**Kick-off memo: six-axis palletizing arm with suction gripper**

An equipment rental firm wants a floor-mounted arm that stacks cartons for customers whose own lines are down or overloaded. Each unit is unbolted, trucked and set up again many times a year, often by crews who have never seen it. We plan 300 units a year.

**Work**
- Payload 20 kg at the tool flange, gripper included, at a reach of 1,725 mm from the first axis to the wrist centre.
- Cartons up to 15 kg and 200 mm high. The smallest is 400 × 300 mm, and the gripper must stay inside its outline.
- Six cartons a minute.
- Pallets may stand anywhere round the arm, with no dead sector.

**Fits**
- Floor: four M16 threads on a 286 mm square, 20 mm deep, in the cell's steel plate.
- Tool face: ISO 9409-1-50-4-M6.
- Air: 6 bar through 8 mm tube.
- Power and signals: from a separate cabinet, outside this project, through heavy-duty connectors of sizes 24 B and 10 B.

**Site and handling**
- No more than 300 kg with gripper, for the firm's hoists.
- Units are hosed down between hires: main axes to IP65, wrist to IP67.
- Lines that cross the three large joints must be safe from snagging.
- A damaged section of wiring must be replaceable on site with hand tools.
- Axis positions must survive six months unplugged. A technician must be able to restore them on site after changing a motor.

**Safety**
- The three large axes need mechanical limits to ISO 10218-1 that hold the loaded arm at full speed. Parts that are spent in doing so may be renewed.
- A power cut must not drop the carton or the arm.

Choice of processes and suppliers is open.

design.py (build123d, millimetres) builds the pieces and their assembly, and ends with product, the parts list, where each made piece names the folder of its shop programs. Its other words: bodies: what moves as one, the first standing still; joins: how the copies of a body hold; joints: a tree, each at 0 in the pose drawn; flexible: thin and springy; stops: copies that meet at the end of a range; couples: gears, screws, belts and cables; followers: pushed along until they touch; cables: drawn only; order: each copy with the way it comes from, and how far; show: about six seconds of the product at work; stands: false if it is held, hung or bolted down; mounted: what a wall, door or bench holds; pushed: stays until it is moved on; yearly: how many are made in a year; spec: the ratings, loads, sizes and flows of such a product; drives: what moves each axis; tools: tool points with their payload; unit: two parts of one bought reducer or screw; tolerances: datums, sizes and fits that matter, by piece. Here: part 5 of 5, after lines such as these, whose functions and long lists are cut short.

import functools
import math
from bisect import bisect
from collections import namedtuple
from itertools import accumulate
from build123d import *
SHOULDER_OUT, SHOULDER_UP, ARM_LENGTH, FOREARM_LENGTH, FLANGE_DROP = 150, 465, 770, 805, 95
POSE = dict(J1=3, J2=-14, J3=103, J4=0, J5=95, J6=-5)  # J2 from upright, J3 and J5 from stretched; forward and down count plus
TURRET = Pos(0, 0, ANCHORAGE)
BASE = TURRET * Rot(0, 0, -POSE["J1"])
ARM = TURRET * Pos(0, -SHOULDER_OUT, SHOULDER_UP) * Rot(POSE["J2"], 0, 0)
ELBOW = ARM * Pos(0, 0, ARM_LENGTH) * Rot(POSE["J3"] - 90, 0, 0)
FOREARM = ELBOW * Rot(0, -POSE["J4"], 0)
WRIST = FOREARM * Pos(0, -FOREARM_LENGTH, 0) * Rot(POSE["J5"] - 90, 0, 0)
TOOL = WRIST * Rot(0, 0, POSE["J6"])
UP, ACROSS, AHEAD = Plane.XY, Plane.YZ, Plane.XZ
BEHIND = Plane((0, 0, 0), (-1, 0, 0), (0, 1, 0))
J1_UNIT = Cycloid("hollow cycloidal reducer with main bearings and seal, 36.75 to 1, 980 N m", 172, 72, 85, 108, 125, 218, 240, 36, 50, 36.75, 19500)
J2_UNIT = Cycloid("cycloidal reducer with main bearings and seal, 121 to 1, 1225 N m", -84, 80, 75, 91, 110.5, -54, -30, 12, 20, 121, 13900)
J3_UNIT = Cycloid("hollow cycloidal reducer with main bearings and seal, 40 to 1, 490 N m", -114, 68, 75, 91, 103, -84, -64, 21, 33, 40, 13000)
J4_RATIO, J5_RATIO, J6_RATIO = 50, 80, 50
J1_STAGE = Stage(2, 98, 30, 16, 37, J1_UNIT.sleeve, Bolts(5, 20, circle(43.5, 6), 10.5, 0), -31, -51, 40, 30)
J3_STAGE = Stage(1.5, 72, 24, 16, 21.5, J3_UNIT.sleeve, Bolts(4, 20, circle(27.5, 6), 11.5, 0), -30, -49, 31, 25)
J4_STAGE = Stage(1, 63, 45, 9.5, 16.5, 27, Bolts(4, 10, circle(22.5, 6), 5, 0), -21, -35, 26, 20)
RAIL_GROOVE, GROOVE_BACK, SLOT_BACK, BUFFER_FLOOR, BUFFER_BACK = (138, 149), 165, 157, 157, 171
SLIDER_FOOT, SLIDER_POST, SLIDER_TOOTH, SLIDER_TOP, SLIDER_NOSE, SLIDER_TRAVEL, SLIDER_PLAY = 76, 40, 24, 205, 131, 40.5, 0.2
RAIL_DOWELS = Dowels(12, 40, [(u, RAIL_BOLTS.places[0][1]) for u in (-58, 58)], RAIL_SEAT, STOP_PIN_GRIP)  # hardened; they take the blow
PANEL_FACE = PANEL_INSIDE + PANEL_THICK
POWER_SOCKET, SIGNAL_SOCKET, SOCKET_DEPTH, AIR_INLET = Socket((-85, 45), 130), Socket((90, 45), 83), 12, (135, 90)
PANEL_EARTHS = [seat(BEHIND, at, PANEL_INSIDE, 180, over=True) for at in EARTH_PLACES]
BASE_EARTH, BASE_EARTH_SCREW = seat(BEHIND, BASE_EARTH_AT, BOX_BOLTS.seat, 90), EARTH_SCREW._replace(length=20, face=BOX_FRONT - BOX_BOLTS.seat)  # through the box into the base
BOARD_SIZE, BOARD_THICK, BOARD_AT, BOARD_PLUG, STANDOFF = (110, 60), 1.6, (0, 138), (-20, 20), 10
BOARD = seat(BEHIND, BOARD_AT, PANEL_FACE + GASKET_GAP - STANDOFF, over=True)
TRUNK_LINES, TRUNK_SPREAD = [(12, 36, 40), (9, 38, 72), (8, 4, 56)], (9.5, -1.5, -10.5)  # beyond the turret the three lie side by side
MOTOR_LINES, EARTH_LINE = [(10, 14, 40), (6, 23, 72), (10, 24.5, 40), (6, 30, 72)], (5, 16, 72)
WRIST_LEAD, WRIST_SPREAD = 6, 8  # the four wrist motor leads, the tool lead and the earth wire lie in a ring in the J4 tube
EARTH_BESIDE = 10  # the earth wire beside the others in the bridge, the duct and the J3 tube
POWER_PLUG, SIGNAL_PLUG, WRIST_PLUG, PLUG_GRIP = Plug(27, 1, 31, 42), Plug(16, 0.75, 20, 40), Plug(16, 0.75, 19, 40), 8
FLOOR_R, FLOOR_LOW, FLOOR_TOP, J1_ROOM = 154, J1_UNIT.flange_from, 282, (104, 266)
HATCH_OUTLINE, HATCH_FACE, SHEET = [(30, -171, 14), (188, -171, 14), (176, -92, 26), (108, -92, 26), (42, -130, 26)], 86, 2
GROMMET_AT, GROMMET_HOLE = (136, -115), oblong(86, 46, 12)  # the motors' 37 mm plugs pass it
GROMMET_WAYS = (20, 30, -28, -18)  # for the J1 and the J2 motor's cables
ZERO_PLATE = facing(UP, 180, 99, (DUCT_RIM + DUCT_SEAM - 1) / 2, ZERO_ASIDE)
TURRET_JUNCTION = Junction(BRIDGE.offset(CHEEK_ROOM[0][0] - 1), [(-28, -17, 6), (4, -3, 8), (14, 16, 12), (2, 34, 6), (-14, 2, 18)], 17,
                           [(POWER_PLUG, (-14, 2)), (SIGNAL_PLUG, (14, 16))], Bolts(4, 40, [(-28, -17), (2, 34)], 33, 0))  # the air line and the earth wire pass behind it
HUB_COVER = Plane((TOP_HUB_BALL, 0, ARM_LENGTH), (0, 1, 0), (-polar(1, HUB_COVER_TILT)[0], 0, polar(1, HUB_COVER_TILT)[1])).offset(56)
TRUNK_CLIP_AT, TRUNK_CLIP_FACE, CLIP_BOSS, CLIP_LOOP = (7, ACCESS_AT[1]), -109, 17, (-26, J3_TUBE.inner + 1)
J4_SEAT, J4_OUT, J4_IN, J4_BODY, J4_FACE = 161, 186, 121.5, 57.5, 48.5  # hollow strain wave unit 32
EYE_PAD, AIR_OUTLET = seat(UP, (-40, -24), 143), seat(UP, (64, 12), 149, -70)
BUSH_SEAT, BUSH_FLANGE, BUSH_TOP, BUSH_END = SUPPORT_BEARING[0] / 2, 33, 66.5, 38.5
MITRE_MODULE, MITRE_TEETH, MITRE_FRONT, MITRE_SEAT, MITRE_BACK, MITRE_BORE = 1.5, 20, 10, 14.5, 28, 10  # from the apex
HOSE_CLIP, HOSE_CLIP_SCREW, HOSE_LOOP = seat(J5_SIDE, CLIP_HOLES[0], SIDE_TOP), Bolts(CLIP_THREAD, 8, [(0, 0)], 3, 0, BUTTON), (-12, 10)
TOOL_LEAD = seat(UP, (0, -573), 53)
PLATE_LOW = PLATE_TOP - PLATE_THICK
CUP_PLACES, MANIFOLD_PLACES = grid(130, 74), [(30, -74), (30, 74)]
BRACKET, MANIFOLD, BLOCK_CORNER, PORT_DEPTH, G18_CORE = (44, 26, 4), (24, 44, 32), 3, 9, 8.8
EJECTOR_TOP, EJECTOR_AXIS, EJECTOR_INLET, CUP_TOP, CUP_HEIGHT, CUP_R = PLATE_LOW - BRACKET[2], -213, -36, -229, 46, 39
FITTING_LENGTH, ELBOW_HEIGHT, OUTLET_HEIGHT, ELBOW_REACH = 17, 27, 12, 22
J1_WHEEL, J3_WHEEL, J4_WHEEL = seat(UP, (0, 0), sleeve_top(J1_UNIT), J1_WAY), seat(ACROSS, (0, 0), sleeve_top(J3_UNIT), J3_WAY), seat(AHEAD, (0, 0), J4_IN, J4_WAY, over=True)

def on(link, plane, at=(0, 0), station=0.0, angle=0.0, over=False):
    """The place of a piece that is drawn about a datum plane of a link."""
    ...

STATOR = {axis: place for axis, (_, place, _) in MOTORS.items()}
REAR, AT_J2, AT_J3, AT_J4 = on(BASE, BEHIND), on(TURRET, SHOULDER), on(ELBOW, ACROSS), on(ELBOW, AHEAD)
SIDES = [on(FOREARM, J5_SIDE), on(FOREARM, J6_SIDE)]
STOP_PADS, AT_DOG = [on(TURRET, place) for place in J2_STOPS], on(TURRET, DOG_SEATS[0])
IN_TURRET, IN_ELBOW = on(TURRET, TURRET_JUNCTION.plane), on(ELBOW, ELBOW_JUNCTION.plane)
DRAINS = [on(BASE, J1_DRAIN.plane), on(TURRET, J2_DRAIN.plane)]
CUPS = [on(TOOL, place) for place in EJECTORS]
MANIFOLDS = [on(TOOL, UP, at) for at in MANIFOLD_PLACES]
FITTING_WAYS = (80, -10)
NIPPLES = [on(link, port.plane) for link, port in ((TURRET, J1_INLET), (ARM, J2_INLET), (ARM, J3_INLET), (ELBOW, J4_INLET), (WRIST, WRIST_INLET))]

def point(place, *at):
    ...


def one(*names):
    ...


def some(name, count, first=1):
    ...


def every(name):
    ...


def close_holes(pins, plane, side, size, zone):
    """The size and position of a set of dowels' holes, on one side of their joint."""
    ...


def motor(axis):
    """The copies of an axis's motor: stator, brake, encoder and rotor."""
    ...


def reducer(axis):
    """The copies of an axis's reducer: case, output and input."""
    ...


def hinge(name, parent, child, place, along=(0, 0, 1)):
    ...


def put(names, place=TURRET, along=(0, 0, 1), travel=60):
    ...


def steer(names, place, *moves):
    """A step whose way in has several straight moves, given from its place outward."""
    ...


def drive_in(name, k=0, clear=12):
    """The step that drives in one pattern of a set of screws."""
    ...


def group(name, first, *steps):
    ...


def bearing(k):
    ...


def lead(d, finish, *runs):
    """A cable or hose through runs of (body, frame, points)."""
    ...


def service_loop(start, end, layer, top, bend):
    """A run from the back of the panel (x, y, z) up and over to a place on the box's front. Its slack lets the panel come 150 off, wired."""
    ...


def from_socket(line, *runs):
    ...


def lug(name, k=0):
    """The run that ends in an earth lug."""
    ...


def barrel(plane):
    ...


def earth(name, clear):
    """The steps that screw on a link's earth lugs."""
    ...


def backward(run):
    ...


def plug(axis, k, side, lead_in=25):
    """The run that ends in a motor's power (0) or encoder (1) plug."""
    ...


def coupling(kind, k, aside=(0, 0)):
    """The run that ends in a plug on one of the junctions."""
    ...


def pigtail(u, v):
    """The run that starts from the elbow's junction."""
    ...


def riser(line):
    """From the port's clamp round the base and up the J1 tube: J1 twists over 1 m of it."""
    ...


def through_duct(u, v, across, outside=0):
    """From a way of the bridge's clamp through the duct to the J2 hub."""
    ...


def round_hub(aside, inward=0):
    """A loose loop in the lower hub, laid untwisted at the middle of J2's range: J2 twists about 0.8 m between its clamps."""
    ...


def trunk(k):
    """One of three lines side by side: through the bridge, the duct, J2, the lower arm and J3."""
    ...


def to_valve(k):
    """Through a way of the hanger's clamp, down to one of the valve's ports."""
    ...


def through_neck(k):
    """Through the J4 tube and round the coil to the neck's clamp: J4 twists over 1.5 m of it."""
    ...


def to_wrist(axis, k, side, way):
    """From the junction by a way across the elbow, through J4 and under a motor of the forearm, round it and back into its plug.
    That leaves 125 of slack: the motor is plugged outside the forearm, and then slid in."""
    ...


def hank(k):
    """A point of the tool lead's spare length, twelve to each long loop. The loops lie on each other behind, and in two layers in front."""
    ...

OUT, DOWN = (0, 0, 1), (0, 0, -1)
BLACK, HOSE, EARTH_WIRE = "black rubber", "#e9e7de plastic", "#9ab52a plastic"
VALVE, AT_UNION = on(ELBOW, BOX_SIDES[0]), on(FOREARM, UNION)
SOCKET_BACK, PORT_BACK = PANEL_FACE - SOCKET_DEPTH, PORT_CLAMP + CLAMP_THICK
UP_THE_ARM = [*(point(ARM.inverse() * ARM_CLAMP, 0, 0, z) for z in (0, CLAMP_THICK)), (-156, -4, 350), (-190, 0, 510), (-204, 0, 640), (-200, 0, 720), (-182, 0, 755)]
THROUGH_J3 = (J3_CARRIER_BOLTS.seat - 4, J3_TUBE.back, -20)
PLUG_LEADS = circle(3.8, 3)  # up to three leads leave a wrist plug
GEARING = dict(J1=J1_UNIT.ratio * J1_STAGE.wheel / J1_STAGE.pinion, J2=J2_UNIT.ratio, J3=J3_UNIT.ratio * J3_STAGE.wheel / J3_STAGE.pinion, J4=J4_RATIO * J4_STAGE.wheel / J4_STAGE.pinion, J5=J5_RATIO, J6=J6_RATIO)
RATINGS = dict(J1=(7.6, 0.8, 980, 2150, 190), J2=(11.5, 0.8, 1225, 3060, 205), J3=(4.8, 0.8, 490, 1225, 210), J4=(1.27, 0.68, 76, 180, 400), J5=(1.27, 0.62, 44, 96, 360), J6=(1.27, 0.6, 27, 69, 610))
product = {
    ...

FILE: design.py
    "joints": [
        hinge("J1", "base", "turret", Pos(0, 0, FLOOR_LOW)),
        hinge("J2", "turret", "lower arm", AT_J2),
        hinge("J3", "lower arm", "elbow", AT_J3),
        hinge("J4", "elbow", "forearm", AT_J4 * Pos(0, 0, J4_OUT)),
        hinge("J5", "forearm", "wrist", SIDES[0]),
        hinge("J6", "wrist", "tool", WRIST * Pos(0, 0, -FLANGE_DROP)),
        hinge("J1 input", "turret", "J1 input", on(TURRET, J1_WHEEL)), hinge("J1 rotor", "turret", "J1 rotor", STATOR["J1"]),
        hinge("J2 rotor", "turret", "J2 rotor", STATOR["J2"]),
        hinge("J3 input", "elbow", "J3 input", on(ELBOW, J3_WHEEL)), hinge("J3 rotor", "elbow", "J3 rotor", STATOR["J3"]),
        hinge("J4 input", "elbow", "J4 input", on(ELBOW, J4_WHEEL), DOWN), hinge("J4 rotor", "elbow", "J4 rotor", STATOR["J4"], DOWN),
        hinge("J5 input", "forearm", "J5 input", SIDES[0] * Pos(0, 0, BUSH_END)), hinge("J5 rotor", "forearm", "J5 rotor", STATOR["J5"], DOWN),
        hinge("J6 input", "wrist", "J6 input", WRIST * Pos(0, 0, -MITRE_BACK)), hinge("J6 shaft", "wrist", "J6 shaft", SIDES[1] * Pos(0, 0, BUSH_END)),
        hinge("J6 rotor", "forearm", "J6 rotor", STATOR["J6"], DOWN),
        {**hinge("J1 stop", "base", "J1 stop", REAR * Pos(0, sum(RAIL_GROOVE) / 2, SLOT_BACK), (1, 0, 0)), "type": "slide", "range": [-2 * SLIDER_TRAVEL, 0]},
    ],
    "followers": [{"joint": "J1 stop", "between": ["J1 stop-1", "J1 dog-1"], "pushed": True}],
    "stops": [{"joint": "J1 stop", "at": at, "between": ["J1 stop-1", buffer]} for at, buffer in zip((-2 * SLIDER_TRAVEL, 0), some("J1 buffer", 2))],
    "couples": [
        *({"follows": follows, "drive": axis, "ratio": ratio, "between": [reducer(axis)[2], reducer(axis)[axis != "J5"]], "unit": True} for axis, follows, ratio in (
            ("J1", "J1 input", J1_UNIT.ratio), ("J2", "J2 rotor", J2_UNIT.ratio), ("J3", "J3 input", J3_UNIT.ratio),
            ("J4", "J4 input", -J4_RATIO), ("J5", "J5 input", J5_RATIO + 1), ("J6", "J6 input", -J6_RATIO))),
        *({"follows": f"{axis} rotor", "drive": f"{axis} input", "ratio": -stage.wheel / stage.pinion, "between": one(f"{axis} pinion", f"{axis} wheel")}
          for axis, stage in (("J1", J1_STAGE), ("J3", J3_STAGE), ("J4", J4_STAGE))),
        {"follows": "J5 rotor", "drive": "J5 input", "between": ["Motor pulley-1", "Shaft pulley-1"], "belt": "J5 belt-1"},
        {"follows": "J6 shaft", "drive": "J6 input", "ratio": 1, "between": ["Mitre gear-1", "Mitre gear-2"]},
        {"follows": "J6 rotor", "drive": "J6 shaft", "between": ["Motor pulley-2", "Shaft pulley-2"], "belt": "J6 belt-1"},
    ],
    "drives": [{"joint": axis, "by": motor(axis)[::3], "rated": min(rated, round(torque * GEARING[axis] * efficiency)), "peak": peak, "speed": speed, "brake": True, **({"with": "J5"} if axis == "J6" else {})}
               for axis, (torque, efficiency, rated, peak, speed) in RATINGS.items()],
    "tools": [{"on": "Tool flange-1", "at": point(TOOL, 0, 0, -FLANGE_DROP), "payload_kg": 20}],
    # The cabinet (380 to 415 V, three phases, 4.9 kVA) is left out. Its rails reach the arm at the base's two sockets:
    #   Motor power: six servo stages, 200 V, behind the main breaker, each with its fuses and overload trip.
    #     J1 12 A (36 A peak; 40 A stage and contacts) and J2 17 A (47 A peak; 50 A stage, 70 A contacts) each by its own 10 mm cable, 2.5 mm2;
    #     J3 9 A (24 A peak; 25 A stage, 40 A contacts), 1.5 mm2, and J4 to J6 2.6 A (8 A peak; 10 A stages and contacts), 0.5 mm2, by the 12 mm power trunk.
    #     The trunks are plugged into a junction in the turret and one in the elbow, with 25 A contacts for J3 and 10 A for the wrist and the brakes.
    #     From the elbow's, leads run to the keyed plugs of the J3 and J4 motors and the valve; J5's leads, and J6's with the tool lead, are plugged into it.
    #   Brakes: 24 V, 4 A in all, an output for each axis; a pair in each motor's power cable.
    #   Encoders: 5 V, 1 A in all, and a serial pair each; J1 and J2 by their own 6 mm cables, J3 to J6 by the 9 mm signal trunk and the junction.
    #     The battery board holds their counts with 3.6 V, 0.2 mA, by links on the back of the signal socket; a diode for each cell and a resistor protect the cells.
    #   Valve, its switch and the tool lead: 24 V, 1 A, from the cabinet's I/O board by the signal trunk and the junction.
    #     The switch watches the ejectors' air, not the vacuum: a failed supply or a kinked or loose hose takes the flow out of its window, and the arm stops.
    #   Stop buttons on the pendant and the cabinet, and the fence switch, open two contactors there: motor power is cut and the brakes close.
    #   Earth: 6 mm2 from the power socket to the panel, from there to box and base, and link by link to the forearm; and a core in each power cable.
    # Air: 6 bar from the base's inlet to the valve, which is open at rest so that a power cut drops no load, and on to the four ejectors.
    "cables": [
        from_socket(TRUNK_LINES[0], ("turret", TURRET, [(5, -13, 303), (42, -9, 317), (69, -26, 317), (77, -59, 317), (66, -80, 318)]), coupling(POWER_PLUG, 0)),
        from_socket(TRUNK_LINES[1], ("turret", TURRET, [(26, 6, 309), (55, -1, 332), (70, -27, 336), (60, -55, 334)]), coupling(SIGNAL_PLUG, 0)),
        *(lead(TRUNK_LINES[k][0], BLACK, ("turret", IN_TURRET, [(-TRUNK_SPREAD[k], 0, TURRET_JUNCTION.back)]), *trunk(k), ("elbow", ELBOW, way), coupling(kind, 1)) for k, kind, way in (
            (0, POWER_PLUG, [(0, -9, 1), (41, -7, 11), (89, 6, -8), (107, 44, -43), (88, 64, -62)]), (1, SIGNAL_PLUG, [(5, 3, -1), (39, 4, 9), (78, 15, -9), (80, 42, -32)]))),
        lead(8, "#3a78c8 plastic", service_loop((-AIR_INLET[0], PANEL_FACE - 6, AIR_INLET[1]), (TRUNK_LINES[2][1], PORT_BACK, TRUNK_LINES[2][2]), 217, 118, 27), *riser(TRUNK_LINES[2]),
             ("turret", TURRET, [(-5, 11, 307), (-6, -18, 326), (-15, -41, 322), (-37, -65, 317)]), *trunk(2),
             ("elbow", ELBOW, [(2, 13, 3), (32, 19, -2), (69, 13, 9), (114, -12, -17), (100, -15, -63), (71, -27, -82)]), *to_valve(0)),
        *(from_socket(line, ("turret", TURRET, [*inside, *((HATCH_FACE + x, GROMMET_AT[0] + u - SHOULDER_OUT, GROMMET_AT[1] + SHOULDER_UP) for x in (-3, 7)), *outside]), plug(axis, k, side))
          for line, u, (axis, k, side, inside, outside) in zip(MOTOR_LINES, GROMMET_WAYS, (
              ("J1", 0, -1, [(-26, 1, 321), (-1, 7, 350), (58, 2, 350)], [(122, 19, 365)]), ("J1", 1, -1, [(2, 14, 315), (16, 18, 343), (55, 11, 348)], [(112, 21, 370), (112, 34, 438)]),
              ("J2", 0, 1, [(-21, -9, 312), (0, -20, 352), (38, -37, 356)], [(124, -54, 354)]),
              ("J2", 1, 1, [(10, 13, 322), (13, -22, 347), (51, -35, 345)], [(120, -36, 380), (92, -46, 470), (64, -54, 535), (90, -60, 565), (148, -66, 531), (190, -64, 522), (216, -62, 480), (206, -68, 404)])))),
        lead(EARTH_LINE[0], EARTH_WIRE, ("base", BASE, [(34, SOCKET_BACK, 32), (34, 234, 32), (27, 219, 28), (10, 214, 26), (-7, 219, 28)]), lug("Panel")),
        lead(EARTH_LINE[0], EARTH_WIRE, service_loop(barrel(PANEL_EARTHS[1]), barrel(BASE_EARTH), 218, 145, 17)),
        lead(EARTH_LINE[0], EARTH_WIRE, service_loop(barrel(PANEL_EARTHS[2]), (EARTH_LINE[1], PORT_BACK, EARTH_LINE[2]), 195, 115, 24), *riser(EARTH_LINE),
             ("turret", TURRET, [(3, 25, 320), (2, 23, 350)]), lug("Turret")),
        lead(EARTH_LINE[0], EARTH_WIRE, backward(lug("Turret", 1)), ("turret", TURRET, [(-2, -35, 347), (-8, -43, 332), (-24, -52, 328), (-46, -76, 328)]), through_duct(0, EARTH_BESIDE, 6, -7),
             ("lower arm", ARM, [*round_hub(-6, EARTH_BESIDE)[:-2], (-145, 55, 1), (-149, 31, 2), (-143, 20, -11)]), lug("Arm")),
        lead(EARTH_LINE[0], EARTH_WIRE, backward(lug("Arm", 1)),
             ("lower arm", ARM, [(-156, 12, 20), (-166, -14, 76), *((x - EARTH_BESIDE, y, z) for x, y, z in UP_THE_ARM[:-1]), (-188, 0, 764), *((x, 0, ARM_LENGTH + EARTH_BESIDE) for x in THROUGH_J3)]),
             ("elbow", ELBOW, [(6, 3, 9), (24, -2, 16), (27, -16, 29)]), lug("Elbow")),
        lead(EARTH_LINE[0], EARTH_WIRE, backward(lug("Elbow", 1)), ("elbow", ELBOW, [(38, -75, 43), (78, -54, 53), (46, -19, 24), (15, -45, 7), (16, -68, 1)]), *through_neck(5),
             ("forearm", FOREARM, [(-18, -472, 17), (-38, -491, 34), (-61, -488, 32), (-80, -482, 20), (-80, -469, 6)]), lug("Forearm")),
        lead(4, BLACK, ("base", BASE, [(-64, SOCKET_BACK, 45), (-63, 236, 45), (-50, 224, 40), (-10, 226, 50), (40, 226, 70), (46, 222, 96), (32, 217, 110)]),
             ("base", on(BASE, BOARD), [(*BOARD_PLUG, 12), (*BOARD_PLUG, BOARD_THICK)])),
        *(lead(d, BLACK, pigtail(35, v), ("elbow", ELBOW, way), plug(axis, k, side, 4)) for axis, k, side, d, v, way in (
            ("J3", 0, 1, 8, 2, [(80, 80, -39), (130, 42, -22), (123, -14, 7), (96, -42, 58)]), ("J3", 1, 1, 6, 11, [(80, 74, -28), (136, 40, -12), (144, -10, 12), (138, -22, 56)]),
            ("J4", 0, 1, 6, -7, [(68, 84, -73), (90, 48, -93), (65, 7, -102), (45, -36, -90)]), ("J4", 1, 1, 6, -15, [(60, 84, -77), (77, 53, -99), (56, 16, -96), (47, -15, -86)]))),
        to_wrist("J5", 0, -1, [(91, 40, -85), (108, -2, -44), (89, -34, 12), (39, -40, 21), (22, -57, 13)]), to_wrist("J5", 1, -1, [(83, 29, -75), (101, -7, -46), (88, -42, 10), (42, -46, 8), (10, -56, -5)]),
        to_wrist("J6", 0, 1, [(76, 33, -51), (95, 7, -30), (72, -14, 6), (35, -28, 3), (9, -45, 3)]), to_wrist("J6", 1, 1, [(73, 26, -51), (88, -3, -29), (65, -30, 17), (38, -24, 25), (2, -46, -13)]),
        lead(5, BLACK, pigtail(35, -22), ("elbow", ELBOW, [(72, 97, -69), (115, 57, -80), (106, 2, -76), (76, -23, -87)]), *to_valve(2)),
        # the tool lead, which this gripper doesn't need: it lies coiled on the forearm, tied, with its end capped
        lead(WRIST_LEAD, BLACK, backward(coupling(WRIST_PLUG, 1, PLUG_LEADS[2])), ("elbow", ELBOW, [(79, 27, -67), (99, -1, -38), (79, -25, 14), (25, -32, 35), (2, -43, 1)]), *through_neck(4),
             ("forearm", FOREARM, [(-4, -482, -38), (-4, -544, -38), (-3, -573, -10), *((0, TOOL_LEAD.origin.Y, z) for z in (45, 73, 79)), (-4, -584, 101), (-12, -620, 110), (-14, -680, 95), *map(hank, range(6, 78))])),
        lead(6, "#9a9a90 plastic", *(backward(run) for run in to_valve(1)[::-1]), ("elbow", ELBOW, [(74, -38, -84), (118, -50, -36), (112, -40, 40), (66, -16, 90), (64, 8, 122), (64, 12, 146)])),
        lead(6, "#9a9a90 plastic", ("elbow", on(ELBOW, AIR_OUTLET), [(ELBOW_REACH - 6, 0, OUTLET_HEIGHT), (ELBOW_REACH + 12, 0, OUTLET_HEIGHT)]), ("elbow", ELBOW, [(86, -80, 138), (92, -130, 110), (100, -270, -18)]),
             ("forearm", FOREARM, [(100, -330, -45), (100, -466, -57), (100, -630, -65), (98, -800, -54)]), ("forearm", on(FOREARM, HOSE_CLIP), [(HOSE_LOOP[0], v, HOSE_LOOP[1]) for v in (-10, 10)]),
             ("forearm", FOREARM, [(98, -835, 40), (86, -811, 65), (56, -793, 69)]), ("forearm", AT_UNION, [(30, -13, 7), (7, -13, 7)])),
        # Each of the gripper's two hoses runs past its fitting and loops back: that is the slack for half a turn of J6 either way.
        *(lead(8, HOSE, ("forearm", AT_UNION, [(7 * e, 20, 7), (7 * e, 26, 7)]), ("forearm", FOREARM, [(-86 + 6 * e, -722 + 3 * e, 60), (-107 + 3 * e, -710 + 7 * e, 22), (-116, -728 + 6 * e, -30)]), ("tool", TOOL, sweep),
               ("tool", on(place, UP, station=PLATE_LOW + ELBOW_HEIGHT, angle=angle), [(ELBOW_REACH + 8, 0, 0), (ELBOW_REACH - 6, 0, 0)]))
          for e, place, angle, sweep in zip((-1, 1), MANIFOLDS, FITTING_WAYS, (
              [(-92, -14, -136), (-40, -82, -172), (26, -94, -172), (70, -70, -162), (96, -30, -156), (78, 2, -158), (44, -10, -162)],
              [(-84, -2, -132), (-34, -72, -163), (28, -88, -160), (74, -62, -144), (110, -6, -144), (100, 48, -158)]))),
        *(lead(8, HOSE, ("tool", TOOL, [(MANIFOLD_PLACES[0][0] + math.copysign(MANIFOLD[0] / 2 + 4, x), y, EJECTOR_AXIS), (x + math.copysign(EJECTOR_INLET - 4, -x), y, EJECTOR_AXIS)])) for x, y in CUP_PLACES),
    ],
    "order": [
        # base and J1, joined before the base is set down
        group("J1 gearing", reducer("J1"), put("J1 wheel"), drive_in("J1 wheel screw"), put("J1 case O-ring"), put("J1 carrier O-ring", TURRET, DOWN)),
        group("dog", "J1 dog", put(some("Dog pin", 2))),
        group("turret", "Turret", put("J1 seal", TURRET, DOWN, 80), *earth("Turret", 150), put("@J1 gearing", TURRET, DOWN), drive_in("Turret bolt", clear=50), put("@dog", TURRET, DOWN), drive_in("Dog bolt")),
        group("J1 stop", "J1 stop rail", put(some("J1 buffer", 2), REAR, DOWN), put("J1 stop", REAR, DOWN)),
        group("pedestal", "Base", put("Base ring"), drive_in("Ring bolt"), put("Drain plug-1", DRAINS[0]), put("J1 tube"), put(some("J1 stop pin", 2), REAR), put("@J1 stop", REAR), drive_in("Rail bolt"),
              put("@turret", travel=130), drive_in("J1 carrier bolt", clear=150),
              put("Foot gasket", TURRET, DOWN), put("Foot plate", TURRET, DOWN), drive_in("Foot screw")),
        {"put": ["@pedestal"]}, drive_in("Floor bolt"), put("Port clamp", REAR), put("Connector box", REAR), drive_in("Box bolt", clear=80), *earth("Base", 80),
        put("Grease nipple-1"), drive_in("Turret vent screw"), put("Drain plug-2"),
        group("J1 motor", motor("J1"), put("J1 pinion", TURRET, DOWN), put("Pinion screw M8", TURRET, DOWN)), put("Main motor O-ring-1"), put("@J1 motor", travel=340), drive_in("J1 motor bolt"),
        # J2, the lower arm and the duct
        group("J2 gearing", reducer("J2")[:2], put("J2 case O-ring", AT_J2)), put("@J2 gearing", AT_J2, DOWN, 250), drive_in("J2 case bolt"),
        group("J2 motor", motor("J2"), put("J2 reducer input", AT_J2, DOWN), put("Pinion screw M8-2", AT_J2, DOWN)),
        put("Main motor O-ring-2", AT_J2, OUT, 160), put("@J2 motor", AT_J2, OUT, 200), drive_in("J2 motor bolt"), drive_in("Sling bolt"),
        group("trunk clip", "Trunk clip", put("Trunk clamp-2", ARM)),
        group("lower arm", "Lower arm", put(some("Hub diamond pin", 2), AT_J2), put("J3 tube", AT_J2), drive_in("Hub plug"),
              steer(["@trunk clip"], ARM, (-26, 0, 0), (0, 0, -TRUNK_CLIP_AT[1]), (-130, 0, 0)), drive_in("Trunk clip screw", clear=120)),
        *(group(f"J2 stop {k}", f"J2 stop plate-{k}", put(f"J2 stop-{k}", place)) for k, place in enumerate(STOP_PADS, 1)),
        *(step for k, place in enumerate(STOP_PADS) for step in (put(f"@J2 stop {k + 1}", place), drive_in("J2 stop screw", k))),
        put("J2 carrier O-ring", AT_J2, DOWN), put("@lower arm", AT_J2, DOWN, 200), drive_in("J2 carrier bolt"), put("Grease nipple-2", AT_J2, DOWN, 160), *earth("Arm", 160),
        group("duct", "Duct", put(["J2 dust seal", "Main dowel-1"], AT_J2), put("Zero plate", on(AT_J2, ZERO_PLATE)), drive_in("Zero screw")), put("@duct", AT_J2, DOWN), drive_in("Bridge bolt"),
        # the lower arm's loom goes in by the hatch, plugs first
        put("Trunk clamp-1", AT_J2, OUT, 180), put("Turret junction", AT_J2, OUT, 130), drive_in("Turret junction screw", clear=90), put(["Power plug-1", "Signal plug-1"], AT_J2, OUT, 100),
        # the elbow with the J3 and J4 drives
        group("J3 gearing", reducer("J3"), put("J3 wheel", AT_J3), drive_in("J3 wheel screw"), put("J3 case O-ring", AT_J3)),
        group("J4 gearing", reducer("J4"), put("J4 wheel", AT_J4, DOWN), drive_in("J4 wheel screw"), put("J4 case O-ring", AT_J4, DOWN)),
        group("J3 motor", motor("J3"), put("J3 pinion", AT_J3, DOWN), put("Pinion screw M6", AT_J3, DOWN), put("J3 motor O-ring", AT_J3, DOWN)),
        group("J4 motor", motor("J4"), put("J4 pinion", AT_J4), put("Motor end screw-1", AT_J4), put("J4 motor O-ring", AT_J4)),
        group("J3 stop", "J3 stop plate", put("J3 stop", AT_J4, DOWN)), group("J4 flange", "J4 flange", put("J4 tube", AT_J4, OUT, 130), put(["Forearm dowel", "Forearm diamond pin"], AT_J4)),
        group("elbow", "Elbow", put("J3 seal", AT_J3, DOWN, 100), put("J4 seal", AT_J4, OUT, 100), put("@J3 gearing", AT_J3, DOWN, 100), drive_in("J3 case bolt"),
              put("@J4 gearing", AT_J4, OUT, 100), drive_in("J4 case bolt"), put("@J4 motor", AT_J4, DOWN, 300), drive_in("J4 motor bolt"),
              *earth("Elbow", 220), steer(["Harness junction"], AT_J3, (0, 0, 12), (20, 18, 0), (0, 14, 32), (150, 0, 0)), drive_in("Junction screw"),
              steer(["@J3 motor"], AT_J3, (0, 0, 46), (-6, -3, 6), (0, -9, 14), (0, 0, 180)), drive_in("J3 motor bolt"),
              put("@J3 stop", AT_J4), drive_in("J3 stop screw"), put("J4 output O-ring", AT_J4), put("@J4 flange", AT_J4, OUT, 130), drive_in("J4 output bolt"),
              put(["Grease nipple-4", "Air outlet"], ELBOW), drive_in("Elbow vent screw"), drive_in("Elbow vent screw", 1),
              put("Hanger clamp", ELBOW, DOWN), put("J3 carrier O-ring", AT_J3, DOWN)),
        put("@elbow", AT_J3, OUT, 130), drive_in("J3 carrier bolt"), put("Grease nipple-3", AT_J3, DOWN, 160),
        *(steer([name], AT_J3, (0, 0, 110), (-20, 20, 0), (0, 0, 70)) for name in ("Signal plug-2", "Power plug-2")),
        # the wrist and the forearm
        *(group(f"spindle {k}", f"Wrist shaft-{k}", put(bearing(2 * k - 1), side), put(f"Bearing spacer-{k}", side)) for k, side in enumerate(SIDES, 1)),
        *(group(f"shaft {k}", f"Wrist bush-{k}", put(f"@spindle {k}", side, DOWN), put(f"Circlip-{k}", side, DOWN), put(bearing(2 * k), side), put([f"Wrist seal-{k}", f"Bush O-ring-{k}"], side, DOWN),
                put(f"Shim-{k}", side), put(f"Setting shim-{k}", side, DOWN), put([f"Inner key-{k}", f"Outer key-{k}"], side, (1, 0, 0)), put(f"Shaft pulley-{k}", side), put(f"Pulley screw-{k}", side),
                *([put("Mitre gear-1", side, DOWN), put("Mitre screw-1", side, DOWN)] if k == 2 else [])) for k, side in enumerate(SIDES, 1)),
        *(group(f"{axis} motor", motor(axis), put(f"Motor plate-{k + 1}", SIDES[k]), drive_in("Wrist motor bolt", k), put(f"Motor pulley-{k + 1}", SIDES[k]), put(f"Motor end screw-{k + 2}", SIDES[k]))
          for k, axis in enumerate(("J5", "J6"))),
        group("J6 gearing", reducer("J6"), put("Mitre gear-2", WRIST), put("Mitre screw-2", WRIST), put("J6 case O-ring", WRIST), drive_in("J6 vent screw")),
        group("wrist", "Wrist", put(["Support bearing inner", "Support bearing outer"], SIDES[1]), put("Support seal", SIDES[1]), put("J5 case O-ring", SIDES[0]), put(reducer("J5"), SIDES[0]), drive_in("J5 case bolt"),
              put("Grease nipple-5", NIPPLES[4]), drive_in("Wrist vent screw")),
        group("forearm", "Forearm", put("@wrist", FOREARM, (0, -1, 0), 140), put("@shaft 1", SIDES[0], OUT, 80), drive_in("J5 output bolt"), put("Mitre screw-3", SIDES[1], OUT, 110),
              put("@shaft 2", SIDES[1], OUT, 80), drive_in("Bush screw"), drive_in("Cheek plug"),
              put("@J6 gearing", WRIST, DOWN, 80), put("Wrist ring", WRIST, DOWN), drive_in("J6 case bolt"), steer(["Neck clamp"], FOREARM, (0, -80, 0), (130, 0, 0)),
              *(step for k, axis in enumerate(("J5", "J6")) for step in (put(f"@{axis} motor", SIDES[k], OUT, 170), put(f"{axis} belt", SIDES[k], OUT, 30), drive_in("Plate screw", k))),
              *earth("Forearm", 60), put("Gland", FOREARM)),
        put("@forearm", AT_J4), *(steer(some("Forearm bolt", 6, first), FOREARM, (0, -90, 0), (0, 0, rise)) for first, rise in ((1, 160), (7, -160))),
        put(some("Wrist plug", 2), AT_J3, OUT, 180),
        group("tool flange", "Tool flange", put("Dowel", TOOL, DOWN), drive_in("Flange plug")), put("@tool flange", TOOL, DOWN), drive_in("J6 output bolt"),
        # panel and covers; the looms are threaded and plugged before them, and the gear rooms are filled
        group("panel", "Connector panel", put(["Power socket", "Signal socket", "Air inlet"], REAR), drive_in("Socket screw"), drive_in("Signal socket screw"), *earth("Panel", 30)),
        put("Panel gasket", REAR), put("@panel", REAR), drive_in("Panel screw"),
        group("battery", "Battery hatch", put(some("Standoff", 4), REAR, DOWN), put("Battery board", REAR, DOWN), drive_in("Board screw")), put("Battery gasket", REAR), put("@battery", REAR), drive_in("Battery screw"),
        group("hatch", "Turret hatch", put("Grommet", AT_J2)), put("Hatch gasket", AT_J2, OUT, 20), put("@hatch", AT_J2, OUT, 20), drive_in("Hatch screw"),
        put("Duct gasket", AT_J2, DOWN), put("Duct cover", AT_J2, DOWN), drive_in("Duct screw"), put("Access gasket", AT_J2, DOWN), put("Access plate", AT_J2, DOWN), drive_in("Access screw"),
        put("Hub gasket", on(ARM, HUB_COVER)), put("Hub cover", on(ARM, HUB_COVER)), drive_in("Hub screw"),
        put("Dome gasket", AT_J3), put("Dome", AT_J3), drive_in("Dome screw"), put("Rear gasket", AT_J4, DOWN), put("Rear cover", AT_J4, DOWN), drive_in("Rear screw"),
        *(step for k, side in enumerate(SIDES) for step in (put(f"Side gasket-{k + 1}", side), put(f"Side cover-{k + 1}", side), drive_in("Side screw", k))),
        put(some("Blanking screw", 2), SIDES[0]), put(some("Blanking screw", 3, 3), SIDES[1]),
        # valve box and gripper
        group("valve box", "Valve box", put("Valve", ELBOW, DOWN, 100), drive_in("Valve screw"), put("Valve box lid", ELBOW, DOWN), drive_in("Lid screw"), drive_in("Lid screw", 1), put("Lid vent", ELBOW, DOWN)),
        put("@valve box", ELBOW, DOWN), drive_in("Hanger screw"), drive_in("Hanger screw", 1), put("Hose union", FOREARM), drive_in("Union screw"), put("Hose clip", SIDES[0]), drive_in("Hose clip screw"),
        *(group(f"ejector {k}", [f"Ejector-{k}", f"Ejector cartridge-{k}"], put(f"Ejector fitting-{k}", place, (-1, 0, 0)), put([f"Cup bellows-{k}", f"Cup lip-{k}"], place, DOWN)) for k, place in enumerate(CUPS, 1)),
        *(group(f"manifold {k}", f"Manifold-{k}", put(f"Manifold fitting-{2 * k - 1}", TOOL, (1, 0, 0)), put(f"Manifold fitting-{2 * k}", TOOL, (-1, 0, 0))) for k in (1, 2)),
        group("gripper", "Gripper plate", put(some("Ejector bracket", 4), TOOL, DOWN), *(step for k in range(4) for step in (put(f"@ejector {k + 1}", TOOL, DOWN), drive_in("Ejector screw", k))), put(some("Cap nut", 4), TOOL),
              *(step for k in range(2) for step in (put(f"@manifold {k + 1}", TOOL, DOWN), drive_in("Manifold screw", k))), put(some("Elbow fitting", 2), TOOL)),
        put("Spacer", TOOL, DOWN), drive_in("Spacer bolt"), put("@gripper", TOOL, DOWN), drive_in("Plate bolt"),
    ],
    "show": [{"move": dict(zip(POSE, angles)), "seconds": seconds} for angles, seconds in (
        ((-70, 52, -12, 0, -44, -60), 1.4), ((-70, 20, -18, 0, -6, -60), 1), ((20, 4, -34, 30, 16, 20), 1.4), ((112, 30, -30, 0, -4, 100), 1.4),
        ((112, 66, -26, 0, -44, 100), 1), ((0, 0, 0, 0, 0, 0), 1.4))],
    # The rail's dowels share the blow along their line, so both are round, and their holes have close positions.
    "tolerances": {"Base": close_holes(RAIL_DOWELS, BEHIND, -1, "H7", 0.02), "J1 stop rail": close_holes(RAIL_DOWELS, UP, 1, "H6", 0.015)},
    "stands": False,
    "mounted": ["Base-1", *every("Floor bolt")],
    "spec": {"grams": 234000,
             "mates": [["Tool flange-1", "PCD 50"]],
             "flows": [{"of": "air", "bar": 6, "in": point(place, 0, 0, PLATE_LOW - 2), "out": point(place, side * (MANIFOLD[0] / 2 - 2), 0, EJECTOR_AXIS), "bore": 4} for place in MANIFOLDS for side in (1, -1)]},
}
